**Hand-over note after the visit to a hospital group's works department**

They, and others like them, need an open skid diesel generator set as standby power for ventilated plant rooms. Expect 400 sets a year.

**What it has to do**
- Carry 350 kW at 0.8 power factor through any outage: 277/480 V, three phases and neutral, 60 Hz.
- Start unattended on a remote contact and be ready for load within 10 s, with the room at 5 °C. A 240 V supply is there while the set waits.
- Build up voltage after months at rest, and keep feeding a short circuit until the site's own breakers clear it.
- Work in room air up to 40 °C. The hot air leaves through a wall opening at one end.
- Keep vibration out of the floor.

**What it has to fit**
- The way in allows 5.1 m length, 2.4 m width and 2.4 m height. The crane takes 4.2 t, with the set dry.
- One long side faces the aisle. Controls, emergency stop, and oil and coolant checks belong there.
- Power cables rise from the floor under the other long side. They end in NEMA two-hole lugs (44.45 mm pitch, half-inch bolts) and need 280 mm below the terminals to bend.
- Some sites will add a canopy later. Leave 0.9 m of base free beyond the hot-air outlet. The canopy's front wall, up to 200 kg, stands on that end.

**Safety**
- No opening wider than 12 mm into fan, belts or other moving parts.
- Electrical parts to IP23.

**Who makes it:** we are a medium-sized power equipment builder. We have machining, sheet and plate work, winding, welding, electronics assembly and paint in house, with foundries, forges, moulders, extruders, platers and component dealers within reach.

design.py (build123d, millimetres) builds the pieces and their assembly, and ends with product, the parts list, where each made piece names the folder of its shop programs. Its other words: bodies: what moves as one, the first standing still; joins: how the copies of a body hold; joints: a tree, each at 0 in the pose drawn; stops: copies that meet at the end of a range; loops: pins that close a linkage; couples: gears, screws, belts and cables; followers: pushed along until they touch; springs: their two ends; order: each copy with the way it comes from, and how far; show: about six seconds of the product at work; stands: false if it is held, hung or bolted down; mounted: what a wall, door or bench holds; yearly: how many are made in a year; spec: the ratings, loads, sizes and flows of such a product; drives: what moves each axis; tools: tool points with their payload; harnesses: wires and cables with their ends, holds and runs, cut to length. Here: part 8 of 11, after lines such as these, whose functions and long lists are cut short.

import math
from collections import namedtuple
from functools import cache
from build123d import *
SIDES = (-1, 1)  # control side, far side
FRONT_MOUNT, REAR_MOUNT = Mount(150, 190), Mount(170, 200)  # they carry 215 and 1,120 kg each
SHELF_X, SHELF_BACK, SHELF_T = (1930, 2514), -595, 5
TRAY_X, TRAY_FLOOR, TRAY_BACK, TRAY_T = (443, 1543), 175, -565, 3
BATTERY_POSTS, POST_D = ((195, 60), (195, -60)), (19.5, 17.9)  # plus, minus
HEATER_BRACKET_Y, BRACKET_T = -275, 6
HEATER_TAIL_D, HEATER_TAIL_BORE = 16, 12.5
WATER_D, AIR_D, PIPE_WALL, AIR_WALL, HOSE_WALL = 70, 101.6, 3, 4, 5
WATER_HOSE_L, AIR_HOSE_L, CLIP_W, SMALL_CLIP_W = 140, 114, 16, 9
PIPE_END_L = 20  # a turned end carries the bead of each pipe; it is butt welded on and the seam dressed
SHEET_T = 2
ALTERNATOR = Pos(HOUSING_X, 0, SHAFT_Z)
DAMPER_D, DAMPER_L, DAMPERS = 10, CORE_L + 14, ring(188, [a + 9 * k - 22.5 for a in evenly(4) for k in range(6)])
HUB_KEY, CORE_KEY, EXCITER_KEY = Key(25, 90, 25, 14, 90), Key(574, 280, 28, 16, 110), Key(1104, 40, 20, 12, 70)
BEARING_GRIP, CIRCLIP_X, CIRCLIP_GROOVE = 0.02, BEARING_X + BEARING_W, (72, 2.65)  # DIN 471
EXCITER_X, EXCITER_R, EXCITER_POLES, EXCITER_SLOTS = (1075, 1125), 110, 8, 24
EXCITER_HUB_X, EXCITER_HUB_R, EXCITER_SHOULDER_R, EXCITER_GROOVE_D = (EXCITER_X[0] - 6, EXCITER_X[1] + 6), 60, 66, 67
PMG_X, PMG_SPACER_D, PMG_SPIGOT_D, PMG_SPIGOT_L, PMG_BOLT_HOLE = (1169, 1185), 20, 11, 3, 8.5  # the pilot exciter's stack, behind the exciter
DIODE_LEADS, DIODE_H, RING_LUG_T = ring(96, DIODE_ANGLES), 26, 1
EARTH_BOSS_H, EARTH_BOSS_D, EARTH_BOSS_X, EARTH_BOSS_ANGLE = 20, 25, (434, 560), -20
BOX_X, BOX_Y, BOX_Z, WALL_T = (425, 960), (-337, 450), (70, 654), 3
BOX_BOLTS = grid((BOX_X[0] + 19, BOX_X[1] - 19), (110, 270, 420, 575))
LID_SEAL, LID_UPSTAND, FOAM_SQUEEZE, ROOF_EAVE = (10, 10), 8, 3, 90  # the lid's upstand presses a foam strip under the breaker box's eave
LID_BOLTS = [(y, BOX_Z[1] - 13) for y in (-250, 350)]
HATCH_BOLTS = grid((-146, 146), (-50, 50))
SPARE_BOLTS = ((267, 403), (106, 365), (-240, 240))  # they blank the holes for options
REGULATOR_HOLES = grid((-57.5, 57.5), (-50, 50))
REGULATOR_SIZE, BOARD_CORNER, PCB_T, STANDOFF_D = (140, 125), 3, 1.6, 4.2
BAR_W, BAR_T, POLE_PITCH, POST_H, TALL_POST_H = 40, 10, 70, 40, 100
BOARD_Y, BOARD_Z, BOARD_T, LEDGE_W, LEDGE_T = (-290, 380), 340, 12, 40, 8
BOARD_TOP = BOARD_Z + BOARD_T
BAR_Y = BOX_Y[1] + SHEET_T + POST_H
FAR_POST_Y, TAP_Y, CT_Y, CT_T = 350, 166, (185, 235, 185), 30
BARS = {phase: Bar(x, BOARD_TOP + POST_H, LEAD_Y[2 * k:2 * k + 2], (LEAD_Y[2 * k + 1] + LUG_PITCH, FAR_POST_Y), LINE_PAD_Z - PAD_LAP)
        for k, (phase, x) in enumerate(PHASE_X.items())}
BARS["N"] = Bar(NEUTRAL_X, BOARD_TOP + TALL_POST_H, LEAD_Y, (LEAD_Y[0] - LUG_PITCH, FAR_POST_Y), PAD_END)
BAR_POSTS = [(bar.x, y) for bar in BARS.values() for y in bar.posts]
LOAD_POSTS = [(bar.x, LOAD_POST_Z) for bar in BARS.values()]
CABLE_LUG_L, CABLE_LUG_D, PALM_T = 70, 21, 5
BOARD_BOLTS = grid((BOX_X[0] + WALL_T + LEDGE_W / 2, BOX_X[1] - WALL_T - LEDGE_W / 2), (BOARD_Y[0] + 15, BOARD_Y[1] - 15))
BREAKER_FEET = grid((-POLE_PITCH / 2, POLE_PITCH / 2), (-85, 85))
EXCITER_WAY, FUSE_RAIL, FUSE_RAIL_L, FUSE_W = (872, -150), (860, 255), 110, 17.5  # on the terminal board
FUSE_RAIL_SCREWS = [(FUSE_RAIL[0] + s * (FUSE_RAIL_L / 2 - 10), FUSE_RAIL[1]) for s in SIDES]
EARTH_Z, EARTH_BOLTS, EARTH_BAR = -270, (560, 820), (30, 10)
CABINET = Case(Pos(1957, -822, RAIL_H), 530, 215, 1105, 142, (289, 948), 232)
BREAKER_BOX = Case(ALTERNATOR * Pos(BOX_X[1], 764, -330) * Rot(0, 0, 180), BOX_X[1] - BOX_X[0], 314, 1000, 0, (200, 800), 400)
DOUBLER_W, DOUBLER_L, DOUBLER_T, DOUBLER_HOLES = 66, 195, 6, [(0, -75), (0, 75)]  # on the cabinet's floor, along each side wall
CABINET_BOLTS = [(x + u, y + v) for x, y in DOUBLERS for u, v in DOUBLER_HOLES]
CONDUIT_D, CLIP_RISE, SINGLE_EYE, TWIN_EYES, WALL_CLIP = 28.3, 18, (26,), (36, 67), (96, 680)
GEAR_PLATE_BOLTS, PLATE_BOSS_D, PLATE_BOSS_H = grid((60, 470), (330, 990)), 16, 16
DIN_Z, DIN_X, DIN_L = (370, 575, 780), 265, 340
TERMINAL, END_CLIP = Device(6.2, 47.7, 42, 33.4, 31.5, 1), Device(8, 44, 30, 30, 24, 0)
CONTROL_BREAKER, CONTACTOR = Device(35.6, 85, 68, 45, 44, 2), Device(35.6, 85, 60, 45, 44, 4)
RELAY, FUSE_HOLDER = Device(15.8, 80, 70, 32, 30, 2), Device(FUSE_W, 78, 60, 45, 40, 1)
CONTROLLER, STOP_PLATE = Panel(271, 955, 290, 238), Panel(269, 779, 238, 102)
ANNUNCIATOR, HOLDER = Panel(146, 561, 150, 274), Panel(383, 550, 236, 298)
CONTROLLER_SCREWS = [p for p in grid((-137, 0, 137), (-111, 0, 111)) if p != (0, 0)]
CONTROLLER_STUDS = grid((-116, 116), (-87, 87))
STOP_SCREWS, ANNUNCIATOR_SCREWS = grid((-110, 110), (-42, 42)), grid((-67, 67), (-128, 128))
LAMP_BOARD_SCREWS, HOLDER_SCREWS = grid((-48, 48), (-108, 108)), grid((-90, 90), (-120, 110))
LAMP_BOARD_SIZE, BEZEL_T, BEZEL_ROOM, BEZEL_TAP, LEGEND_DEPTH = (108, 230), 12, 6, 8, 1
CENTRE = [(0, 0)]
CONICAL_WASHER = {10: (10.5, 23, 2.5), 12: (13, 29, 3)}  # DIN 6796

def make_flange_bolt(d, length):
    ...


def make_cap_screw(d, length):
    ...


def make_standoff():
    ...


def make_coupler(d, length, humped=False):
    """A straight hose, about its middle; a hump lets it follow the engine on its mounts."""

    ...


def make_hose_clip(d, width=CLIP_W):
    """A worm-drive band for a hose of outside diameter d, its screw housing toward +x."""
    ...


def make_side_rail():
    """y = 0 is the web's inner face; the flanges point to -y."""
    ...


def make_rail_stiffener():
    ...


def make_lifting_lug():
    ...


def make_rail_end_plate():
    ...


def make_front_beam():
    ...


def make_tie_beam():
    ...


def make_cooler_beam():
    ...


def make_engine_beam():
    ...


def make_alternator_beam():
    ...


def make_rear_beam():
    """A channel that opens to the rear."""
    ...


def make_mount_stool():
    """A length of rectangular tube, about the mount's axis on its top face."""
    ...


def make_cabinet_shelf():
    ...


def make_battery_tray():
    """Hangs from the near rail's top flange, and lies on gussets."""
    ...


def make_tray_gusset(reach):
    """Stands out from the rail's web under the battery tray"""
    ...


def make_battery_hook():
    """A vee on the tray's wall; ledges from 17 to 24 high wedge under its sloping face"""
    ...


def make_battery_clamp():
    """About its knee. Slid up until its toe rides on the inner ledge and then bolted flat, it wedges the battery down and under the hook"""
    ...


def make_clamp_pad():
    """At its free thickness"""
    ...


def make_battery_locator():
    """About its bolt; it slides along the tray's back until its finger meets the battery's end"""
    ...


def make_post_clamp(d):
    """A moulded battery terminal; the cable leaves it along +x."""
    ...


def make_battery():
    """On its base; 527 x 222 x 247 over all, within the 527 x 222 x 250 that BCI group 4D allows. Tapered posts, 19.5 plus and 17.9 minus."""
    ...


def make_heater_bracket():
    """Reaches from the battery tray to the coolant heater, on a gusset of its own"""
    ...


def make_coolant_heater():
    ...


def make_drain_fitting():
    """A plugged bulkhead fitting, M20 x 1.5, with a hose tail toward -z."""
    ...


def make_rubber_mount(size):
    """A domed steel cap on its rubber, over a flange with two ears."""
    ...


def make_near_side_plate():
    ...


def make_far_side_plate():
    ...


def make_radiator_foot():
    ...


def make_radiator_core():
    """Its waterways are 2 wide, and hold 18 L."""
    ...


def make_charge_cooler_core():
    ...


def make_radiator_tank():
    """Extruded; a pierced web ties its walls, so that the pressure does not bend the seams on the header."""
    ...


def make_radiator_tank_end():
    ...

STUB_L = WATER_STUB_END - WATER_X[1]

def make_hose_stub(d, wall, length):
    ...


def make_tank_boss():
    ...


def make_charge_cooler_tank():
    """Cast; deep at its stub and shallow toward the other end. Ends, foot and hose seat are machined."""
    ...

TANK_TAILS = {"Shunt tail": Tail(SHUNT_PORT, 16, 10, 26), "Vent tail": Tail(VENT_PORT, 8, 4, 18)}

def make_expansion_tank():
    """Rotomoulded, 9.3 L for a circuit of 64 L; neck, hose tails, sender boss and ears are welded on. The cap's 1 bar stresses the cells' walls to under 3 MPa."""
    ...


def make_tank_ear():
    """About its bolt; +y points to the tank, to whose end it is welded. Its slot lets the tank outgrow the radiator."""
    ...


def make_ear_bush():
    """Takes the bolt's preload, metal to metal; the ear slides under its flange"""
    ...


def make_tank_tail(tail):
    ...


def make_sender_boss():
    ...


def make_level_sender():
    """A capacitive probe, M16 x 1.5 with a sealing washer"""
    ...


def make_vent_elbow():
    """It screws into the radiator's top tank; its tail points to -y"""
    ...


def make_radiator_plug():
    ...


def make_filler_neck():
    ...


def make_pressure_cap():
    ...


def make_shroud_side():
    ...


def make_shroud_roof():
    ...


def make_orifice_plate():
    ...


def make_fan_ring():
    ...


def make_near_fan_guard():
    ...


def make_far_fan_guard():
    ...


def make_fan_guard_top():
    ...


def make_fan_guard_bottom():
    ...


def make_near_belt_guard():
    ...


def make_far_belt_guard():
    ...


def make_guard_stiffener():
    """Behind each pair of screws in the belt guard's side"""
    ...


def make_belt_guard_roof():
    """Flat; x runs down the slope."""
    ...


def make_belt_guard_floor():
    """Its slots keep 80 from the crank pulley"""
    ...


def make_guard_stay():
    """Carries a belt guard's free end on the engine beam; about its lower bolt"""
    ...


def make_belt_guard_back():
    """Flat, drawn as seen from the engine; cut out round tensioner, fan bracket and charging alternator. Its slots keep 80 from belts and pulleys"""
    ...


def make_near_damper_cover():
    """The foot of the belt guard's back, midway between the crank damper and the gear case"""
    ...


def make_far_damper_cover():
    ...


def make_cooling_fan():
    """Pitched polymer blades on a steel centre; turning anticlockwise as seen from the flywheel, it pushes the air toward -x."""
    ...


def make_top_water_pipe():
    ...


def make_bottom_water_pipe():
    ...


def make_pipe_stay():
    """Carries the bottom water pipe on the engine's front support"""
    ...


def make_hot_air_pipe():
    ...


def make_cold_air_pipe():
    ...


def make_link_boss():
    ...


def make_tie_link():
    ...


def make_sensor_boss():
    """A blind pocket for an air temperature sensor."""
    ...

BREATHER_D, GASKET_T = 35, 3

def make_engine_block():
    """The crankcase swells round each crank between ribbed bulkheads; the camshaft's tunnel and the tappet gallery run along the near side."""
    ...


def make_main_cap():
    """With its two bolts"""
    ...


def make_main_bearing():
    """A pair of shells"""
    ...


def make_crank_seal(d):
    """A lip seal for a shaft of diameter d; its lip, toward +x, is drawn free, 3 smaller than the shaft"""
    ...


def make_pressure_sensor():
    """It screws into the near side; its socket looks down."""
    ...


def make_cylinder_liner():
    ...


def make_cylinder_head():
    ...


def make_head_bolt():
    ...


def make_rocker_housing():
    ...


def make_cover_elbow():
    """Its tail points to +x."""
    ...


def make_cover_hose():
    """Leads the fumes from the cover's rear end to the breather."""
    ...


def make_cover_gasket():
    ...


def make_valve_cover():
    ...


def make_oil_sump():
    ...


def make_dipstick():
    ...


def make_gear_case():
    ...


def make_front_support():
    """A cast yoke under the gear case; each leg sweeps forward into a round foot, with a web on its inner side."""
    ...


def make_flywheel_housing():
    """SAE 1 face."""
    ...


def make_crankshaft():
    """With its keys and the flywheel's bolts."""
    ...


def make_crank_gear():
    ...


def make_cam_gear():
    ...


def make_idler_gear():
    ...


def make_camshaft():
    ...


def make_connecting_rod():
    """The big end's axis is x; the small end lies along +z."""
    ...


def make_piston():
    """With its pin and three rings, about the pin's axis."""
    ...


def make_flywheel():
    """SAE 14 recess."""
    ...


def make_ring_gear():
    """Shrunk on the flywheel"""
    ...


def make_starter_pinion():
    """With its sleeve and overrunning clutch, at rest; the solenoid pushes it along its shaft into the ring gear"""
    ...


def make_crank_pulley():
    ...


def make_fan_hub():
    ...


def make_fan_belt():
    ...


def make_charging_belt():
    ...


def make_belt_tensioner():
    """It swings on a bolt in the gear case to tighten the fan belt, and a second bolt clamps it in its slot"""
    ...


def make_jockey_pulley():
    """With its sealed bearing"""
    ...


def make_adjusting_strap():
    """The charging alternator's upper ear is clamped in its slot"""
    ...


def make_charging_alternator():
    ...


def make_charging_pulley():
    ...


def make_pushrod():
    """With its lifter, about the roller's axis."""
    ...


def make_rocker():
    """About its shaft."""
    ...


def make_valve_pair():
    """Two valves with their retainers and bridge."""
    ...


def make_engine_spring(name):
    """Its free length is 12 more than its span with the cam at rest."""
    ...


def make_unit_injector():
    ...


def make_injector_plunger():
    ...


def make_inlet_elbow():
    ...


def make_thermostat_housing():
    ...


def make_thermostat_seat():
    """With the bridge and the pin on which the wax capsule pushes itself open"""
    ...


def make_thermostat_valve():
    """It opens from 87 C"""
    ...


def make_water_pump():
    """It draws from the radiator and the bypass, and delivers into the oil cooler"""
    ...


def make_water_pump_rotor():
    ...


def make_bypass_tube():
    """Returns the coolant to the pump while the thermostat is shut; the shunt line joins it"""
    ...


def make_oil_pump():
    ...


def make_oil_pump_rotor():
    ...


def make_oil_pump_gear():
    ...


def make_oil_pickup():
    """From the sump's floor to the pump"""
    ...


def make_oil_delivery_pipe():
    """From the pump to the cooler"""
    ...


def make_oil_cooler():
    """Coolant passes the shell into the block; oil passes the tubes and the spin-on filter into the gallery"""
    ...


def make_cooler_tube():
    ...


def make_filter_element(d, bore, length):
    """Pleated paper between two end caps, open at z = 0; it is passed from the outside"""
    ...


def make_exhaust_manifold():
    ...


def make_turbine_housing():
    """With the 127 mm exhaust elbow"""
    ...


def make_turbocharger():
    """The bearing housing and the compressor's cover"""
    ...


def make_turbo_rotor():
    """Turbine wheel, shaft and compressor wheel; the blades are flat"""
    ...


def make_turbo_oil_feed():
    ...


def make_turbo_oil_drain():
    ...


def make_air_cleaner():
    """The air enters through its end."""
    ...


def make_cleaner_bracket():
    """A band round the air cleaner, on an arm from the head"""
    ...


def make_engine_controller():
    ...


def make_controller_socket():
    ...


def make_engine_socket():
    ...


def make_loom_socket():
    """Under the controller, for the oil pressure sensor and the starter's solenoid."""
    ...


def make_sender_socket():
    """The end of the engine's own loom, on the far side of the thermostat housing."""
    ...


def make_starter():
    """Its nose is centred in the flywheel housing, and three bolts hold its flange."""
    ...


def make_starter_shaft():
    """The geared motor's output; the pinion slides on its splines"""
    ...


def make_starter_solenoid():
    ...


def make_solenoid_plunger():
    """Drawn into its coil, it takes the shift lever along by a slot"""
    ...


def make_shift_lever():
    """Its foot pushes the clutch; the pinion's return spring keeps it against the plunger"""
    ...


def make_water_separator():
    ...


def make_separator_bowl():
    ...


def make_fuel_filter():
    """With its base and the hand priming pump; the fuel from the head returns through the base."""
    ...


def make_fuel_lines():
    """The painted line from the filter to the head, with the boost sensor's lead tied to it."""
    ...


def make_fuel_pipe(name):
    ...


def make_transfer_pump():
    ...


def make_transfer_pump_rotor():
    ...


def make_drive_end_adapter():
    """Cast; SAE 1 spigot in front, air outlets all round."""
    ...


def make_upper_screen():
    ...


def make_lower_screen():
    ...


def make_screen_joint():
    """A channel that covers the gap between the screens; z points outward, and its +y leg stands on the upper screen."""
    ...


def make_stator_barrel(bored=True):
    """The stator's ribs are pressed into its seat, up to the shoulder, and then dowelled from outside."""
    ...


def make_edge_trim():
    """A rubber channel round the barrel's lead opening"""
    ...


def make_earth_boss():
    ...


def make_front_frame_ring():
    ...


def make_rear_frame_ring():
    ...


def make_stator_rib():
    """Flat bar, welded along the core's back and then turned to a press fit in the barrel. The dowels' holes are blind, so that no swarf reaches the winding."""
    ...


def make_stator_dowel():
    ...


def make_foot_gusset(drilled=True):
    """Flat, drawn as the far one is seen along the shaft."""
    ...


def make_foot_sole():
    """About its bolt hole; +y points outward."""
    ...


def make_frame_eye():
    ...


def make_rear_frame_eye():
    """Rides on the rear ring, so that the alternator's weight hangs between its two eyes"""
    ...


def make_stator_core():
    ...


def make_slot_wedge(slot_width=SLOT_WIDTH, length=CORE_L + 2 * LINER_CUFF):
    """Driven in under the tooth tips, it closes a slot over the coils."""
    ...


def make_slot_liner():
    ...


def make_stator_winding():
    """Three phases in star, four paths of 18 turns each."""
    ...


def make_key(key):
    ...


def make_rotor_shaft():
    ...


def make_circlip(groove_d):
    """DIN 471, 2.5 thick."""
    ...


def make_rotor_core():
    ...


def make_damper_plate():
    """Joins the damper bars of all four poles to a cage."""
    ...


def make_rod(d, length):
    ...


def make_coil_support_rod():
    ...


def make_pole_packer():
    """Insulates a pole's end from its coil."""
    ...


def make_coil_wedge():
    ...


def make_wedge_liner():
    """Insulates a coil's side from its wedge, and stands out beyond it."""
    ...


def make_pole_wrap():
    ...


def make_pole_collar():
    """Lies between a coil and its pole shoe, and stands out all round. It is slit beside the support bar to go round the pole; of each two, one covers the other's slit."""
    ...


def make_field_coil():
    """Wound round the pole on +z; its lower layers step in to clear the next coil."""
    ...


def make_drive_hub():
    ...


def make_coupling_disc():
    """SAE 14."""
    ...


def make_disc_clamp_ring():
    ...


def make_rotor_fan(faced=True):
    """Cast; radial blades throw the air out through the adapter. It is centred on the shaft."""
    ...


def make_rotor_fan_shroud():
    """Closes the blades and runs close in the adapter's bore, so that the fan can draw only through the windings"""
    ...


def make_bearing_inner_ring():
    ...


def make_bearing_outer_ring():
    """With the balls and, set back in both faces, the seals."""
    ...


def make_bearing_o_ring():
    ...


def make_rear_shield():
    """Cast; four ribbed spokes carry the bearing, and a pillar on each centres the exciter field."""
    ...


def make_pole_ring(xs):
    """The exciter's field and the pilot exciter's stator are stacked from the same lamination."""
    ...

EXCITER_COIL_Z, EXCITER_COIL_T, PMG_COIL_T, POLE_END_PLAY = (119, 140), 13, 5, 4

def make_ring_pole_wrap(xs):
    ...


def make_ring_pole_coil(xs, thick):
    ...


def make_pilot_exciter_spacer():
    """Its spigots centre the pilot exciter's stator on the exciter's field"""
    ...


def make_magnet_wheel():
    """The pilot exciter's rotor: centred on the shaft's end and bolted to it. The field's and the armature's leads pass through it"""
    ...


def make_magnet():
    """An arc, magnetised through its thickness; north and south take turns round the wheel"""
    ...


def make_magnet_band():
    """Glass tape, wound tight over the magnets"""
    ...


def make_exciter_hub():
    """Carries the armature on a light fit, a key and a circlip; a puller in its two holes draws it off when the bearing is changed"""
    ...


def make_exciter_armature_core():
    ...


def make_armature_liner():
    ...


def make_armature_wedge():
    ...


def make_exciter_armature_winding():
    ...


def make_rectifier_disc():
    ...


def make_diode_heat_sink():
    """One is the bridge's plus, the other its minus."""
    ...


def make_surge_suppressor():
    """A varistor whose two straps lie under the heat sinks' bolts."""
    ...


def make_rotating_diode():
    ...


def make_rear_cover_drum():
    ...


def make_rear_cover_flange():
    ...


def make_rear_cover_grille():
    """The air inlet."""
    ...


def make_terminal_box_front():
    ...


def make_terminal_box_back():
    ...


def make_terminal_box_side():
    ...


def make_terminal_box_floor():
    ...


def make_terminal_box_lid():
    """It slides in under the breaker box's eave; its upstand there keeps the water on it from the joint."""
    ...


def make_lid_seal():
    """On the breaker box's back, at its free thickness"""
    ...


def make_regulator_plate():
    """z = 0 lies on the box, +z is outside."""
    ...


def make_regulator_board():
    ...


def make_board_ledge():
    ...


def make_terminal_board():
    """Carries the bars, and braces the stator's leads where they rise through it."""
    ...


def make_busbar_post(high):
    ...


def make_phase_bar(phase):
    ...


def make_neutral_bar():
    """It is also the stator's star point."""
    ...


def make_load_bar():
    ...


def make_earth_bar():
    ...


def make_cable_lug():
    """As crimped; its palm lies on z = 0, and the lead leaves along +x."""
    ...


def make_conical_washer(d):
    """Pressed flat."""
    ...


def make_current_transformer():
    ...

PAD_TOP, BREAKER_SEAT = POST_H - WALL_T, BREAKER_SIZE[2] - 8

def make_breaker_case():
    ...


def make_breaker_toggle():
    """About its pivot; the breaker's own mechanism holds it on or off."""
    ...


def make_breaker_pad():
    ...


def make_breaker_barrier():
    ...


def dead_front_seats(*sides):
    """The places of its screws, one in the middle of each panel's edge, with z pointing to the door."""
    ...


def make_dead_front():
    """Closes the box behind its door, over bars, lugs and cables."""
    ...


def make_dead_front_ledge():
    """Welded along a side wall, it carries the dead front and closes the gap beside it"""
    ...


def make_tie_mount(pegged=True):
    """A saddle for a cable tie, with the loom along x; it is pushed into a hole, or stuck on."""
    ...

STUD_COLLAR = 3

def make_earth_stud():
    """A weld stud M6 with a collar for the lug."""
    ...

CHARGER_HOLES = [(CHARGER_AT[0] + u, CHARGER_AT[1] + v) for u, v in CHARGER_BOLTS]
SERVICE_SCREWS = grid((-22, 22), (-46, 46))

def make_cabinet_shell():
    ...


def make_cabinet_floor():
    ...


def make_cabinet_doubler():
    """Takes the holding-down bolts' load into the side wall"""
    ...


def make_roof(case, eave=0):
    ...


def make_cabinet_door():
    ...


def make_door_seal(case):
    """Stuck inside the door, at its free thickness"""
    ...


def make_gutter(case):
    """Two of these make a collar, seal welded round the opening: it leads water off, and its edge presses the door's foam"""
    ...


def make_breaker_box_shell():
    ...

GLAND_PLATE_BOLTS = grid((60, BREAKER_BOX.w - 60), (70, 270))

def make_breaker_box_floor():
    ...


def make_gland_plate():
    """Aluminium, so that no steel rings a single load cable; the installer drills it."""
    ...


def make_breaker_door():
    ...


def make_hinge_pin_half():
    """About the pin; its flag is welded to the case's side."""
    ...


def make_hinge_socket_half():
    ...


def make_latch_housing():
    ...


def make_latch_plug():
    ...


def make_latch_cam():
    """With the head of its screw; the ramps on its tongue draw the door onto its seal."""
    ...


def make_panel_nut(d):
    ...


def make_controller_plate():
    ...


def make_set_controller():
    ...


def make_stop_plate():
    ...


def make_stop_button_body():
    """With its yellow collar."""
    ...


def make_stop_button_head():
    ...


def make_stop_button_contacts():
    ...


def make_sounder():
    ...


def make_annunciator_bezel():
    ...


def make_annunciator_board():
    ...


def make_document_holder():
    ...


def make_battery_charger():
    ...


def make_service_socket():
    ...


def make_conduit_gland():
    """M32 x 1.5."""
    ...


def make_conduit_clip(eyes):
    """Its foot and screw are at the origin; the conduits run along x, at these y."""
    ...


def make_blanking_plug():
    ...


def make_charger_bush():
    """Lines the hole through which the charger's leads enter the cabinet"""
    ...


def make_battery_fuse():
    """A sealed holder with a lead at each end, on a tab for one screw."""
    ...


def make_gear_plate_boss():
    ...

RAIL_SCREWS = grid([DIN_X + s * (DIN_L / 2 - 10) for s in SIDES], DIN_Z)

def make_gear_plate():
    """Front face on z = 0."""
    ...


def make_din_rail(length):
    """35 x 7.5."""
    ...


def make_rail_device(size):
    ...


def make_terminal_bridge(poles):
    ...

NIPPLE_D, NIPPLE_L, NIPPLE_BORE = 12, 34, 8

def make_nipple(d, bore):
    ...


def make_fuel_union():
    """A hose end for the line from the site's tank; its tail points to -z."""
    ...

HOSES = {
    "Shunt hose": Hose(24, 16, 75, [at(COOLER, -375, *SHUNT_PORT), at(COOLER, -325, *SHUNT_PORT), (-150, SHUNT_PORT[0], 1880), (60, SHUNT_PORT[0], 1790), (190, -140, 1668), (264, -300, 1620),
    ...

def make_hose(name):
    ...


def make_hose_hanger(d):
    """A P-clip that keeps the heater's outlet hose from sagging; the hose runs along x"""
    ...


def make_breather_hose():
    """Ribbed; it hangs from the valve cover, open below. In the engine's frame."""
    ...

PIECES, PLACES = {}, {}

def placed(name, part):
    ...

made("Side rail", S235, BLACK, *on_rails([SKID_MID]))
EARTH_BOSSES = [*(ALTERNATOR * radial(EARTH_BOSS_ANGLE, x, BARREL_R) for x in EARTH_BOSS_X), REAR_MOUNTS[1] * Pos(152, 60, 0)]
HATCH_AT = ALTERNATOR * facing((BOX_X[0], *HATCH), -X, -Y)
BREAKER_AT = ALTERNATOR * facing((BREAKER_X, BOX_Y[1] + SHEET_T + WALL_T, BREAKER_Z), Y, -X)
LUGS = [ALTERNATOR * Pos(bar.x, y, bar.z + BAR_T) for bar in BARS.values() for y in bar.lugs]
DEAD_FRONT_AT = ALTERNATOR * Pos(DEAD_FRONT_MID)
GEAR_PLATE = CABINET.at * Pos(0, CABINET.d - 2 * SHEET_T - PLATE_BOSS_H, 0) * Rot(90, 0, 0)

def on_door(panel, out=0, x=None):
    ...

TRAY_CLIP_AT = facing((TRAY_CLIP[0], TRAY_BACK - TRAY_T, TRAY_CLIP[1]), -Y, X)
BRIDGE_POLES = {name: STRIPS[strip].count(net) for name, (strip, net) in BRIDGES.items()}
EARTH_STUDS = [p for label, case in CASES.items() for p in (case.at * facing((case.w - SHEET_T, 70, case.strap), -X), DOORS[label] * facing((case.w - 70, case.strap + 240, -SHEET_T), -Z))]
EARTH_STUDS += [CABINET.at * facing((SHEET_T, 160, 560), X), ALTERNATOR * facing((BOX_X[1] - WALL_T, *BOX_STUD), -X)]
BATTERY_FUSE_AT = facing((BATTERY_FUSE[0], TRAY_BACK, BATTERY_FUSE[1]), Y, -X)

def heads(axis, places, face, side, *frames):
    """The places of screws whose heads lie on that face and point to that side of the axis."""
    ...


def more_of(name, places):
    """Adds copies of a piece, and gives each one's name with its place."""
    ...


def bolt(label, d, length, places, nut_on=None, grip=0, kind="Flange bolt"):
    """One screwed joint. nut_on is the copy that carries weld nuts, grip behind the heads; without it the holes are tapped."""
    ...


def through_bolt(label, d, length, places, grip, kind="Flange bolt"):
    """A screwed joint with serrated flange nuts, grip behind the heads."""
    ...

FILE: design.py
for label, row in (("front", BOX_BOLTS[:4]), ("back", BOX_BOLTS[4:])):
    bolt(f"box side {label}", 6, 12, heads("Y", row, BOX_Y[0] - SHEET_T, -1, ALTERNATOR), f"Terminal box {label}-1", SHEET_T + WALL_T)
    bolt(f"breaker box {label}", 6, 12, heads("Y", row, BOX_Y[1] + SHEET_T, 1, ALTERNATOR), f"Terminal box {label}-1", SHEET_T + WALL_T)
bolt("box lid", 6, 12, heads("X", LID_BOLTS, BOX_X[0] - SHEET_T, -1, ALTERNATOR) + heads("X", LID_BOLTS, BOX_X[1] + SHEET_T, 1, ALTERNATOR))
bolt("spares", 6, 10, heads("X", SPARE_BOLTS, BOX_X[0], -1, ALTERNATOR))
bolt("regulator plate", 6, 12, heads("Z", HATCH_BOLTS, SHEET_T, 1, HATCH_AT))
bolt("regulator board", 3, 8, heads("Z", REGULATOR_HOLES, PCB_T, 1, *PLACES["Regulator board"]), kind="Pan screw")
bolt("terminal board", 8, 20, heads("Z", BOARD_BOLTS, BOARD_Z + BOARD_T, 1, ALTERNATOR))
bolt("posts", 8, 25, heads("Z", BAR_POSTS, BOARD_Z, -1, ALTERNATOR))
bolt("bars", 8, 20, [ALTERNATOR * Pos(bar.x, y, bar.z + BAR_T) for bar in BARS.values() for y in bar.posts])
bolt("taps", 5, 10, [ALTERNATOR * Pos(bar.x, TAP_Y, bar.z + BAR_T + RING_LUG_T) for bar in BARS.values()], kind="Pan screw")
through_bolt("lugs", 12, 35, heads("Z", CENTRE, PALM_T + CONICAL_WASHER[12][2], 1, *LUGS), CONICAL_WASHER[12][2] + PALM_T + BAR_T)
through_bolt("fuse rail", 5, 20, heads("Z", FUSE_RAIL_SCREWS, BOARD_TOP + 1, 1, ALTERNATOR), BOARD_T + 1, "Pan screw")
bolt("dead front", 6, 10, [DEAD_FRONT_AT * seat * Pos(0, 0, SHEET_T) for seat in dead_front_seats(*SIDES)])
bolt("earth bosses", 10, 20, heads("Z", CENTRE, EARTH_BOSS_H + 2 * RING_LUG_T, 1, *EARTH_BOSSES))
bolt("battery fuse", 6, 12, heads("Z", CENTRE, 3, 1, BATTERY_FUSE_AT), "Battery tray-1", 3 + TRAY_T)
bolt("tray clip", 6, 12, heads("Z", CENTRE, 3, 1, TRAY_CLIP_AT), "Battery tray-1", 3 + TRAY_T)
STUD_NUTS = list(more_of("Flange nut M6", [stud * Pos(0, 0, STUD_COLLAR + RING_LUG_T) for stud in EARTH_STUDS]))
bolt("load posts", 8, 12, heads("Y", LOAD_POSTS, BOX_Y[1], -1, ALTERNATOR))
bolt("load bars", 8, 20, heads("Y", LOAD_POSTS, BAR_Y + BAR_T, 1, ALTERNATOR))
bolt("breaker pads", 10, 25, heads("Z", CENTRE, CONICAL_WASHER[10][2], 1, *PLACES["Pad washer"]))
bolt("breaker", 5, 100, heads("Z", BREAKER_FEET, BREAKER_SEAT, 1, BREAKER_AT), "Breaker box shell-1", BREAKER_SEAT + WALL_T + SHEET_T, "Cap screw")
for label, x, lug in zip(("earth lead", "earth bar"), EARTH_BOLTS, (2 * RING_LUG_T, 0)):
    bolt(label, 10, 20, heads("Y", [(x, EARTH_Z)], BOX_Y[1] - lug, -1, ALTERNATOR))
bolt("gland plate", 6, 12, heads("Z", GLAND_PLATE_BOLTS, -WALL_T, -1, BREAKER_BOX.at), "Breaker box floor-1", WALL_T + SHEET_T)
bolt("cabinet", 10, 30, heads("Z", CABINET_BOLTS, SHEET_T + DOUBLER_T, 1, CABINET.at), "Cabinet shelf-1", DOUBLER_T + SHEET_T + SHELF_T)
through_bolt("charger", 6, 12, heads("X", CHARGER_HOLES, -SHEET_T, -1, CABINET.at), 2 * SHEET_T)
bolt("service socket", 4, 8, heads("Z", SERVICE_SCREWS, SHEET_T, 1, *PLACES["Service socket"]), kind="Pan screw")
bolt("gear plate", 6, 12, heads("Z", GEAR_PLATE_BOLTS, 0, 1, GEAR_PLATE))
bolt("rails", 5, 8, heads("Z", RAIL_SCREWS, 1, 1, GEAR_PLATE), kind="Pan screw")
bolt("controller plate", 4, 8, heads("Z", CONTROLLER_SCREWS, SHEET_T, 1, on_door(CONTROLLER)), kind="Pan screw")
bolt("controller", 4, 8, heads("Z", CONTROLLER_STUDS, 0, -1, on_door(CONTROLLER)), kind="Pan screw")
bolt("stop plate", 4, 8, heads("Z", STOP_SCREWS, SHEET_T, 1, on_door(STOP_PLATE)), kind="Pan screw")
bolt("annunciator", 4, 16, heads("Z", ANNUNCIATOR_SCREWS, BEZEL_T, 1, on_door(ANNUNCIATOR)), kind="Pan screw")
bolt("lamp board", 3, 8, heads("Z", LAMP_BOARD_SCREWS, -PCB_T, -1, on_door(ANNUNCIATOR)), kind="Pan screw")
bolt("holder", 4, 8, heads("Z", HOLDER_SCREWS, -SHEET_T, -1, on_door(HOLDER)), kind="Pan screw")

if __name__ == "__main__":
    assembly = Compound(children=[
        *placed("Side rail", make_side_rail()),  # Side rail
        *placed("Rail stiffener", make_rail_stiffener()),  # Rail stiffener
        *placed("Lifting lug", make_lifting_lug()),  # Lifting lug
        *placed("Rail end plate", make_rail_end_plate()),  # Rail end plate
        *placed("Front beam", make_front_beam()),  # Front beam
        *placed("Tie beam", make_tie_beam()),  # Tie beam
        *placed("Cooler beam", make_cooler_beam()),  # Cooler beam
        *placed("Engine beam", make_engine_beam()),  # Engine beam
        *placed("Alternator beam", make_alternator_beam()),  # Alternator beam
        *placed("Rear beam", make_rear_beam()),  # Rear beam
        *placed("Mount stool", make_mount_stool()),  # Mount stool
        *placed("Cabinet shelf", make_cabinet_shelf()),  # Cabinet shelf
        *placed("Battery tray", make_battery_tray()),  # Battery tray
        *placed("Tray gusset", make_tray_gusset(TRAY_BACK)),  # Tray gusset
        *placed("Heater gusset", make_tray_gusset(HEATER_BRACKET_Y)),  # Heater gusset
        *placed("Battery hook", make_battery_hook()),  # Battery hook
        *placed("Battery locator", make_battery_locator()),  # Battery locator
        *placed("Battery clamp", make_battery_clamp()),  # Battery clamp
        *placed("Heater bracket", make_heater_bracket()),  # Heater bracket
        *placed("Rubber mount", make_rubber_mount(FRONT_MOUNT)),  # Rubber mount
        *placed("Rear rubber mount", make_rubber_mount(REAR_MOUNT)),  # Rear rubber mount
        *placed("Clamp pad", make_clamp_pad()),  # Clamp pad
        *placed("Battery", make_battery()),  # Battery
        *placed("Plus clamp", make_post_clamp(POST_D[0])),  # Plus clamp
        *placed("Minus clamp", make_post_clamp(POST_D[1])),  # Minus clamp
        *placed("Coolant heater", make_coolant_heater()),  # Coolant heater
        *placed("Drain fitting", make_drain_fitting()),  # Drain fitting
        *placed("Near side plate", make_near_side_plate()),  # Near side plate
        *placed("Far side plate", make_far_side_plate()),  # Far side plate
        *placed("Radiator foot", make_radiator_foot()),  # Radiator foot
        *placed("Radiator core", make_radiator_core()),  # Radiator core
        *placed("Charge cooler core", make_charge_cooler_core()),  # Charge cooler core
        *placed("Radiator tank", make_radiator_tank()),  # Radiator tank
        *placed("Radiator tank end", make_radiator_tank_end()),  # Radiator tank end
        *placed("Radiator stub", make_hose_stub(WATER_D, PIPE_WALL, STUB_L)),  # Radiator stub
        *placed("Tank boss", make_tank_boss()),  # Tank boss
        *placed("Charge cooler tank", make_charge_cooler_tank()),  # Charge cooler tank
        *placed("Expansion tank", make_expansion_tank()),  # Expansion tank
        *placed("Tank ear", make_tank_ear()),  # Tank ear
        *placed("Ear bush", make_ear_bush()),  # Ear bush
        *placed("Filler neck", make_filler_neck()),  # Filler neck
        *placed("Shunt tail", make_tank_tail(TANK_TAILS["Shunt tail"])),  # Shunt tail
        *placed("Vent tail", make_tank_tail(TANK_TAILS["Vent tail"])),  # Vent tail
        *placed("Vent elbow", make_vent_elbow()),  # Vent elbow
        *placed("Radiator plug", make_radiator_plug()),  # Radiator plug
        *placed("Sender boss", make_sender_boss()),  # Sender boss
        *placed("Level sender", make_level_sender()),  # Level sender
        *placed("Pressure cap", make_pressure_cap()),  # Pressure cap
        *placed("Shroud side", make_shroud_side()),  # Shroud side
        *placed("Shroud roof", make_shroud_roof()),  # Shroud roof
        *placed("Orifice plate", make_orifice_plate()),  # Orifice plate
        *placed("Fan ring", make_fan_ring()),  # Fan ring
        *placed("Near fan guard", make_near_fan_guard()),  # Near fan guard
        *placed("Far fan guard", make_far_fan_guard()),  # Far fan guard
        *placed("Fan guard top", make_fan_guard_top()),  # Fan guard top
        *placed("Fan guard bottom", make_fan_guard_bottom()),  # Fan guard bottom
        *placed("Near belt guard", make_near_belt_guard()),  # Near belt guard
        *placed("Far belt guard", make_far_belt_guard()),  # Far belt guard
        *placed("Guard stiffener", make_guard_stiffener()),  # Guard stiffener

        *placed("Belt guard roof", make_belt_guard_roof()),  # Belt guard roof
        *placed("Belt guard floor", make_belt_guard_floor()),  # Belt guard floor
        *placed("Belt guard back", make_belt_guard_back()),  # Belt guard back
        *placed("Near damper cover", make_near_damper_cover()),  # Near damper cover
        *placed("Far damper cover", make_far_damper_cover()),  # Far damper cover
        *placed("Guard stay", make_guard_stay()),  # Guard stay
        *placed("Cooling fan", make_cooling_fan()),  # Cooling fan
        *placed("Top water pipe", make_top_water_pipe()),  # Top water pipe
        *placed("Bottom water pipe", make_bottom_water_pipe()),  # Bottom water pipe
        *placed("Hot air pipe", make_hot_air_pipe()),  # Hot air pipe
        *placed("Cold air pipe", make_cold_air_pipe()),  # Cold air pipe
        *placed("Water pipe end", make_hose_stub(WATER_D, PIPE_WALL, PIPE_END_L)),  # Water pipe end
        *placed("Air pipe end", make_hose_stub(AIR_D, AIR_WALL, PIPE_END_L)),  # Air pipe end
        *placed("Sensor boss", make_sensor_boss()),  # Sensor boss
        *placed("Drain nipple", make_nipple(NIPPLE_D, NIPPLE_BORE)),  # Drain nipple
        *placed("Heater nipple", make_nipple(HEATER_TAIL_D, HEATER_TAIL_BORE)),  # Heater nipple
        *placed("Pipe stay", make_pipe_stay()),  # Pipe stay
        *placed("Link boss", make_link_boss()),  # Link boss
        *placed("Tie link", make_tie_link()),  # Tie link
        *placed("Water hose", make_coupler(WATER_D, WATER_HOSE_L)),  # Water hose
        *placed("Air hose", make_coupler(AIR_D, AIR_HOSE_L, humped=True)),  # Air hose
        *placed("Water hose clip", make_hose_clip(WATER_D + 2 * HOSE_WALL)),  # Water hose clip
        *placed("Air hose clip", make_hose_clip(AIR_D + 2 * HOSE_WALL)),  # Air hose clip
        *placed("Fuel union", make_fuel_union()),  # Fuel union
        *placed("Shunt hose", make_hose("Shunt hose")),  # Shunt hose
        *placed("Vent hose", make_hose("Vent hose")),  # Vent hose
        *placed("Radiator vent hose", make_hose("Radiator vent hose")),  # Radiator vent hose
        *placed("Fuel return hose", make_hose("Fuel return hose")),  # Fuel return hose
        *placed("Fuel supply hose", make_hose("Fuel supply hose")),  # Fuel supply hose
        *placed("Oil drain hose", make_hose("Oil drain hose")),  # Oil drain hose
        *placed("Coolant drain hose", make_hose("Coolant drain hose")),  # Coolant drain hose
        *placed("Heater outlet hose", make_hose("Heater outlet hose")),  # Heater outlet hose
        *placed("Heater inlet hose", make_hose("Heater inlet hose")),  # Heater inlet hose
        *placed("Hose clip 13", make_hose_clip(13, SMALL_CLIP_W)),  # Hose clip 13
        *placed("Hose clip 18", make_hose_clip(18, SMALL_CLIP_W)),  # Hose clip 18
        *placed("Hose clip 20", make_hose_clip(20, SMALL_CLIP_W)),  # Hose clip 20
        *placed("Hose clip 24", make_hose_clip(24, SMALL_CLIP_W)),  # Hose clip 24
        *placed("Hose hanger", make_hose_hanger(HOSES["Heater outlet hose"].d)),  # Hose hanger
        *placed("Engine block", make_engine_block()),  # Engine block
        *placed("Main cap", make_main_cap()),  # Main cap
        *placed("Main bearing", make_main_bearing()),  # Main bearing
        *placed("Front crank seal", make_crank_seal(90)),  # Front crank seal
        *placed("Rear crank seal", make_crank_seal(136)),  # Rear crank seal
        *placed("Cylinder liner", make_cylinder_liner()),  # Cylinder liner
        *placed("Cylinder head", make_cylinder_head()),  # Cylinder head
        *placed("Head bolt", make_head_bolt()),  # Head bolt
        *placed("Rocker housing", make_rocker_housing()),  # Rocker housing
        *placed("Cover gasket", make_cover_gasket()),  # Cover gasket
        *placed("Valve cover", make_valve_cover()),  # Valve cover
        *placed("Cover elbow", make_cover_elbow()),  # Cover elbow
        *placed("Cover hose", make_cover_hose()),  # Cover hose
        *placed("Oil sump", make_oil_sump()),  # Oil sump
        *placed("Dipstick", make_dipstick()),  # Dipstick
        *placed("Gear case", make_gear_case()),  # Gear case
        *placed("Front support", make_front_support()),  # Front support
        *placed("Flywheel housing", make_flywheel_housing()),  # Flywheel housing
        *placed("Crankshaft", make_crankshaft()),  # Crankshaft
        *placed("Crank gear", make_crank_gear()),  # Crank gear
        *placed("Cam gear", make_cam_gear()),  # Cam gear
        *placed("Camshaft", make_camshaft()),  # Camshaft
        *placed("Idler gear", make_idler_gear()),  # Idler gear
        *placed("Water pump rotor", make_water_pump_rotor()),  # Water pump rotor
        *placed("Oil pump rotor", make_oil_pump_rotor()),  # Oil pump rotor
        *placed("Oil pump gear", make_oil_pump_gear()),  # Oil pump gear
        *placed("Transfer pump rotor", make_transfer_pump_rotor()),  # Transfer pump rotor
        *placed("Connecting rod", make_connecting_rod()),  # Connecting rod
        *placed("Piston", make_piston()),  # Piston
        *placed("Flywheel", make_flywheel()),  # Flywheel
        *placed("Ring gear", make_ring_gear()),  # Ring gear
        *placed("Crank pulley", make_crank_pulley()),  # Crank pulley
        *placed("Fan hub", make_fan_hub()),  # Fan hub
        *placed("Fan belt", make_fan_belt()),  # Fan belt
        *placed("Charging belt", make_charging_belt()),  # Charging belt
        *placed("Belt tensioner", make_belt_tensioner()),  # Belt tensioner
        *placed("Jockey pulley", make_jockey_pulley()),  # Jockey pulley
        *placed("Adjusting strap", make_adjusting_strap()),  # Adjusting strap
        *placed("Adjuster bolt", make_flange_bolt(12, 25)),  # Adjuster bolt
        *placed("Charging alternator", make_charging_alternator()),  # Charging alternator
        *placed("Charging pulley", make_charging_pulley()),  # Charging pulley
        *placed("Pushrod", make_pushrod()),  # Pushrod
        *placed("Rocker", make_rocker()),  # Rocker
        *placed("Valve pair", make_valve_pair()),  # Valve pair
        *placed("Injector plunger", make_injector_plunger()),  # Injector plunger
        *placed("Valve spring", make_engine_spring("Valve spring")),  # Valve spring
        *placed("Inlet 3 spring", make_engine_spring("Inlet 3 spring")),  # Inlet 3 spring
        *placed("Inlet 6 spring", make_engine_spring("Inlet 6 spring")),  # Inlet 6 spring
        *placed("Exhaust 2 spring", make_engine_spring("Exhaust 2 spring")),  # Exhaust 2 spring
        *placed("Injector spring", make_engine_spring("Injector spring")),  # Injector spring
        *placed("Injector 1 spring", make_engine_spring("Injector 1 spring")),  # Injector 1 spring
        *placed("Unit injector", make_unit_injector()),  # Unit injector
        *placed("Inlet elbow", make_inlet_elbow()),  # Inlet elbow
        *placed("Thermostat housing", make_thermostat_housing()),  # Thermostat housing
        *placed("Thermostat seat", make_thermostat_seat()),  # Thermostat seat
        *placed("Thermostat valve", make_thermostat_valve()),  # Thermostat valve
        *placed("Water pump", make_water_pump()),  # Water pump
        *placed("Bypass tube", make_bypass_tube()),  # Bypass tube
        *placed("Oil pump", make_oil_pump()),  # Oil pump
        *placed("Oil pickup", make_oil_pickup()),  # Oil pickup
        *placed("Oil delivery pipe", make_oil_delivery_pipe()),  # Oil delivery pipe
        *placed("Oil cooler", make_oil_cooler()),  # Oil cooler
        *placed("Cooler tube", make_cooler_tube()),  # Cooler tube
        *placed("Oil filter element", make_filter_element(80, 36, 250)),  # Oil filter element
        *placed("Exhaust manifold", make_exhaust_manifold()),  # Exhaust manifold
        *placed("Turbine housing", make_turbine_housing()),  # Turbine housing
        *placed("Turbocharger", make_turbocharger()),  # Turbocharger
        *placed("Turbo rotor", make_turbo_rotor()),  # Turbo rotor
        *placed("Turbo oil feed", make_turbo_oil_feed()),  # Turbo oil feed
        *placed("Turbo oil drain", make_turbo_oil_drain()),  # Turbo oil drain
        *placed("Air cleaner", make_air_cleaner()),  # Air cleaner
        *placed("Air filter element", make_filter_element(240, 120, 205)),  # Air filter element
        *placed("Cleaner bracket", make_cleaner_bracket()),  # Cleaner bracket
        *placed("Engine controller", make_engine_controller()),  # Engine controller
        *placed("Controller socket", make_controller_socket()),  # Controller socket
        *placed("Engine socket", make_engine_socket()),  # Engine socket
        *placed("Sender socket", make_sender_socket()),  # Sender socket
        *placed("Pressure sensor", make_pressure_sensor()),  # Pressure sensor
        *placed("Loom socket", make_loom_socket()),  # Loom socket
        *placed("Starter", make_starter()),  # Starter
        *placed("Starter solenoid", make_starter_solenoid()),  # Starter solenoid
        *placed("Starter shaft", make_starter_shaft()),  # Starter shaft
        *placed("Starter pinion", make_starter_pinion()),  # Starter pinion
        *placed("Solenoid plunger", make_solenoid_plunger()),  # Solenoid plunger
        *placed("Shift lever", make_shift_lever()),  # Shift lever
        *placed("Water separator", make_water_separator()),  # Water separator
        *placed("Separator bowl", make_separator_bowl()),  # Separator bowl
        *placed("Fuel filter", make_fuel_filter()),  # Fuel filter
        *placed("Separator element", make_filter_element(72, 24, 185)),  # Separator element
        *placed("Fuel filter element", make_filter_element(52, 18, 235)),  # Fuel filter element
        *placed("Fuel lines", make_fuel_lines()),  # Fuel lines
        *placed("Fuel suction pipe", make_fuel_pipe("Fuel suction pipe")),  # Fuel suction pipe
        *placed("Fuel delivery pipe", make_fuel_pipe("Fuel delivery pipe")),  # Fuel delivery pipe
        *placed("Fuel spill pipe", make_fuel_pipe("Fuel spill pipe")),  # Fuel spill pipe
        *placed("Transfer pump", make_transfer_pump()),  # Transfer pump
        *placed("Breather hose", make_breather_hose()),  # Breather hose
        *placed("Breather clip", make_hose_clip(BREATHER_D, SMALL_CLIP_W)),  # Breather clip
        *placed("Drive end adapter", make_drive_end_adapter()),  # Drive end adapter
        *placed("Upper screen", make_upper_screen()),  # Upper screen
        *placed("Lower screen", make_lower_screen()),  # Lower screen
        *placed("Screen joint", make_screen_joint()),  # Screen joint
        *placed("Stator barrel", make_stator_barrel()),  # Stator barrel
        *placed("Edge trim", make_edge_trim()),  # Edge trim
        *placed("Earth boss", make_earth_boss()),  # Earth boss
        *placed("Front frame ring", make_front_frame_ring()),  # Front frame ring
        *placed("Rear frame ring", make_rear_frame_ring()),  # Rear frame ring
        *placed("Stator rib", make_stator_rib()),  # Stator rib
        *placed("Stator dowel", make_stator_dowel()),  # Stator dowel
        *placed("Foot gusset", make_foot_gusset()),  # Foot gusset
        *placed("Foot sole", make_foot_sole()),  # Foot sole
        *placed("Frame eye", make_frame_eye()),  # Frame eye
        *placed("Rear frame eye", make_rear_frame_eye()),  # Rear frame eye
        *placed("Stator core", make_stator_core()),  # Stator core
        *placed("Slot liner", make_slot_liner()),  # Slot liner
        *placed("Stator winding", make_stator_winding()),  # Stator winding
        *placed("Slot wedge", make_slot_wedge()),  # Slot wedge
        *placed("Rotor shaft", make_rotor_shaft()),  # Rotor shaft
        *placed("Rotor core", make_rotor_core()),  # Rotor core
        *placed("Damper plate", make_damper_plate()),  # Damper plate
        *placed("Damper bar", make_rod(DAMPER_D, DAMPER_L)),  # Damper bar
        *placed("Coil support rod", make_coil_support_rod()),  # Coil support rod
        *placed("Pole packer", make_pole_packer()),  # Pole packer
        *placed("Field coil", make_field_coil()),  # Field coil
        *placed("Pole wrap", make_pole_wrap()),  # Pole wrap
        *placed("Pole collar", make_pole_collar()),  # Pole collar
        *placed("Coil wedge", make_coil_wedge()),  # Coil wedge
        *placed("Wedge liner", make_wedge_liner()),  # Wedge liner
        *placed("Hub key", make_key(HUB_KEY)),  # Hub key
        *placed("Core key", make_key(CORE_KEY)),  # Core key
        *placed("Exciter key", make_key(EXCITER_KEY)),  # Exciter key
        *placed("Drive hub", make_drive_hub()),  # Drive hub
        *placed("Coupling disc", make_coupling_disc()),  # Coupling disc
        *placed("Disc clamp ring", make_disc_clamp_ring()),  # Disc clamp ring
        *placed("Rotor fan", make_rotor_fan()),  # Rotor fan
        *placed("Rotor fan shroud", make_rotor_fan_shroud()),  # Rotor fan shroud
        *placed("Bearing inner ring", make_bearing_inner_ring()),  # Bearing inner ring
        *placed("Bearing outer ring", make_bearing_outer_ring()),  # Bearing outer ring
        *placed("Bearing O-ring", make_bearing_o_ring()),  # Bearing O-ring
        *placed("Circlip", make_circlip(CIRCLIP_GROOVE[0])),  # Circlip
        *placed("Rear shield", make_rear_shield()),  # Rear shield
        *placed("Exciter field core", make_pole_ring(EXCITER_X)),  # Exciter field core
        *placed("Exciter field coil", make_ring_pole_coil(EXCITER_X, EXCITER_COIL_T)),  # Exciter field coil
        *placed("Exciter pole wrap", make_ring_pole_wrap(EXCITER_X)),  # Exciter pole wrap
        *placed("Exciter hub", make_exciter_hub()),  # Exciter hub
        *placed("Exciter circlip", make_circlip(EXCITER_GROOVE_D)),  # Exciter circlip
        *placed("Exciter armature core", make_exciter_armature_core()),  # Exciter armature core
        *placed("Armature liner", make_armature_liner()),  # Armature liner
        *placed("Armature wedge", make_armature_wedge()),  # Armature wedge
        *placed("Exciter armature winding", make_exciter_armature_winding()),  # Exciter armature winding
        *placed("Pilot exciter core", make_pole_ring(PMG_X)),  # Pilot exciter core
        *placed("Pilot exciter coil", make_ring_pole_coil(PMG_X, PMG_COIL_T)),  # Pilot exciter coil
        *placed("Pilot exciter wrap", make_ring_pole_wrap(PMG_X)),  # Pilot exciter wrap
        *placed("Pilot exciter spacer", make_pilot_exciter_spacer()),  # Pilot exciter spacer
        *placed("Magnet wheel", make_magnet_wheel()),  # Magnet wheel
        *placed("Magnet", make_magnet()),  # Magnet
        *placed("Magnet band", make_magnet_band()),  # Magnet band
        *placed("Rectifier disc", make_rectifier_disc()),  # Rectifier disc
        *placed("Diode heat sink", make_diode_heat_sink()),  # Diode heat sink
        *placed("Rotating diode", make_rotating_diode()),  # Rotating diode
        *placed("Surge suppressor", make_surge_suppressor()),  # Surge suppressor
        *placed("Rear cover drum", make_rear_cover_drum()),  # Rear cover drum
        *placed("Rear cover flange", make_rear_cover_flange()),  # Rear cover flange
        *placed("Rear cover grille", make_rear_cover_grille()),  # Rear cover grille
        *placed("Terminal box front", make_terminal_box_front()),  # Terminal box front
        *placed("Terminal box back", make_terminal_box_back()),  # Terminal box back
        *placed("Terminal box side", make_terminal_box_side()),  # Terminal box side
        *placed("Terminal box floor", make_terminal_box_floor()),  # Terminal box floor
        *placed("Terminal box lid", make_terminal_box_lid()),  # Terminal box lid
        *placed("Lid seal", make_lid_seal()),  # Lid seal
        *placed("Regulator plate", make_regulator_plate()),  # Regulator plate
        *placed("Standoff", make_standoff()),  # Standoff
        *placed("Regulator board", make_regulator_board()),  # Regulator board
        *placed("Board ledge", make_board_ledge()),  # Board ledge
        *placed("Terminal board", make_terminal_board()),  # Terminal board
        *placed("Busbar post", make_busbar_post(POST_H)),  # Busbar post
        *placed("Tall post", make_busbar_post(TALL_POST_H)),  # Tall post
        *placed("Phase bar U", make_phase_bar("U")),  # Phase bar U
        *placed("Phase bar V", make_phase_bar("V")),  # Phase bar V
        *placed("Phase bar W", make_phase_bar("W")),  # Phase bar W
        *placed("Load bar", make_load_bar()),  # Load bar
        *placed("Neutral bar", make_neutral_bar()),  # Neutral bar
        *placed("Earth bar", make_earth_bar()),  # Earth bar
        *placed("Cable lug", make_cable_lug()),  # Cable lug
        *placed("Conical washer", make_conical_washer(12)),  # Conical washer
        *placed("Current transformer", make_current_transformer()),  # Current transformer
        *placed("Breaker case", make_breaker_case()),  # Breaker case
        *placed("Breaker toggle", make_breaker_toggle()),  # Breaker toggle
        *placed("Breaker pad", make_breaker_pad()),  # Breaker pad
        *placed("Pad washer", make_conical_washer(10)),  # Pad washer
        *placed("Breaker barrier", make_breaker_barrier()),  # Breaker barrier
        *placed("Dead front", make_dead_front()),  # Dead front
        *placed("Dead front ledge", make_dead_front_ledge()),  # Dead front ledge
        *placed("Fuse rail", make_din_rail(FUSE_RAIL_L)),  # Fuse rail
        *placed("Sensing fuse", make_rail_device(FUSE_HOLDER)),  # Sensing fuse
        *placed("Cabinet shell", make_cabinet_shell()),  # Cabinet shell
        *placed("Cabinet floor", make_cabinet_floor()),  # Cabinet floor
        *placed("Cabinet roof", make_roof(CABINET)),  # Cabinet roof
        *placed("Cabinet door", make_cabinet_door()),  # Cabinet door
        *placed("Cabinet seal", make_door_seal(CABINET)),  # Cabinet seal
        *placed("Cabinet gutter", make_gutter(CABINET)),  # Cabinet gutter
        *placed("Breaker box shell", make_breaker_box_shell()),  # Breaker box shell
        *placed("Breaker box floor", make_breaker_box_floor()),  # Breaker box floor
        *placed("Breaker box roof", make_roof(BREAKER_BOX, ROOF_EAVE)),  # Breaker box roof
        *placed("Breaker box door", make_breaker_door()),  # Breaker box door
        *placed("Breaker box seal", make_door_seal(BREAKER_BOX)),  # Breaker box seal
        *placed("Breaker box gutter", make_gutter(BREAKER_BOX)),  # Breaker box gutter
        *placed("Gland plate", make_gland_plate()),  # Gland plate
        *placed("Cabinet doubler", make_cabinet_doubler()),  # Cabinet doubler
        *placed("Hinge pin half", make_hinge_pin_half()),  # Hinge pin half
        *placed("Hinge socket half", make_hinge_socket_half()),  # Hinge socket half
        *placed("Latch housing", make_latch_housing()),  # Latch housing
        *placed("Latch plug", make_latch_plug()),  # Latch plug
        *placed("Latch cam", make_latch_cam()),  # Latch cam
        *placed("Panel nut", make_panel_nut(22)),  # Panel nut
        *placed("Controller plate", make_controller_plate()),  # Controller plate
        *placed("Set controller", make_set_controller()),  # Set controller
        *placed("Stop plate", make_stop_plate()),  # Stop plate
        *placed("Stop button body", make_stop_button_body()),  # Stop button body
        *placed("Stop button head", make_stop_button_head()),  # Stop button head
        *placed("Stop button contacts", make_stop_button_contacts()),  # Stop button contacts
        *placed("Sounder", make_sounder()),  # Sounder
        *placed("Annunciator bezel", make_annunciator_bezel()),  # Annunciator bezel
        *placed("Annunciator board", make_annunciator_board()),  # Annunciator board
        *placed("Document holder", make_document_holder()),  # Document holder
        *placed("Battery charger", make_battery_charger()),  # Battery charger
        *placed("Service socket", make_service_socket()),  # Service socket
        *placed("Conduit gland", make_conduit_gland()),  # Conduit gland
        *placed("Gland nut", make_panel_nut(32)),  # Gland nut
        *placed("Conduit clip", make_conduit_clip(SINGLE_EYE)),  # Conduit clip
        *placed("Twin conduit clip", make_conduit_clip(TWIN_EYES)),  # Twin conduit clip
        *placed("Blanking plug", make_blanking_plug()),  # Blanking plug
        *placed("Gear plate boss", make_gear_plate_boss()),  # Gear plate boss
        *placed("Gear plate", make_gear_plate()),  # Gear plate
        *placed("DIN rail", make_din_rail(DIN_L)),  # DIN rail
        *placed("Mains breaker", make_rail_device(CONTROL_BREAKER)),  # Mains breaker
        *placed("Heater contactor", make_rail_device(CONTACTOR)),  # Heater contactor
        *placed("Control breaker", make_rail_device(CONTROL_BREAKER)),  # Control breaker
        *placed("Interface relay", make_rail_device(RELAY)),  # Interface relay
        *placed("Rail terminal", make_rail_device(TERMINAL)),  # Rail terminal
        *placed("Rail end clip", make_rail_device(END_CLIP)),  # Rail end clip
        *placed("Earth bridge", make_terminal_bridge(BRIDGE_POLES["Earth bridge"])),  # Earth bridge
        *placed("Return bridge", make_terminal_bridge(BRIDGE_POLES["Return bridge"])),  # Return bridge
        *placed("Plus bridge", make_terminal_bridge(BRIDGE_POLES["Plus bridge"])),  # Plus bridge
        *placed("Minus bridge", make_terminal_bridge(BRIDGE_POLES["Minus bridge"])),  # Minus bridge
        *placed("Tie mount", make_tie_mount()),  # Tie mount
        *placed("Tie pad", make_tie_mount(pegged=False)),  # Tie pad
        *placed("Charger bush", make_charger_bush()),  # Charger bush
        *placed("Earth stud", make_earth_stud()),  # Earth stud
        *placed("Battery fuse", make_battery_fuse()),  # Battery fuse
        *placed("Cap screw M5x100", make_cap_screw(5, 100)),  # Cap screw M5x100
        *placed("Flange bolt M6x10", make_flange_bolt(6, 10)),  # Flange bolt M6x10
        *placed("Flange bolt M6x12", make_flange_bolt(6, 12)),  # Flange bolt M6x12
        *placed("Flange bolt M6x16", make_flange_bolt(6, 16)),  # Flange bolt M6x16
        *placed("Flange bolt M6x30", make_flange_bolt(6, 30)),  # Flange bolt M6x30
        *placed("Flange bolt M8x12", make_flange_bolt(8, 12)),  # Flange bolt M8x12
        *placed("Flange bolt M8x16", make_flange_bolt(8, 16)),  # Flange bolt M8x16
        *placed("Flange bolt M8x20", make_flange_bolt(8, 20)),  # Flange bolt M8x20
        *placed("Flange bolt M8x25", make_flange_bolt(8, 25)),  # Flange bolt M8x25
        *placed("Flange bolt M8x30", make_flange_bolt(8, 30)),  # Flange bolt M8x30
        *placed("Flange bolt M8x60", make_flange_bolt(8, 60)),  # Flange bolt M8x60
        *placed("Flange bolt M8x130", make_flange_bolt(8, 130)),  # Flange bolt M8x130
        *placed("Flange bolt M10x16", make_flange_bolt(10, 16)),  # Flange bolt M10x16
        *placed("Flange bolt M10x20", make_flange_bolt(10, 20)),  # Flange bolt M10x20
        *placed("Flange bolt M10x25", make_flange_bolt(10, 25)),  # Flange bolt M10x25
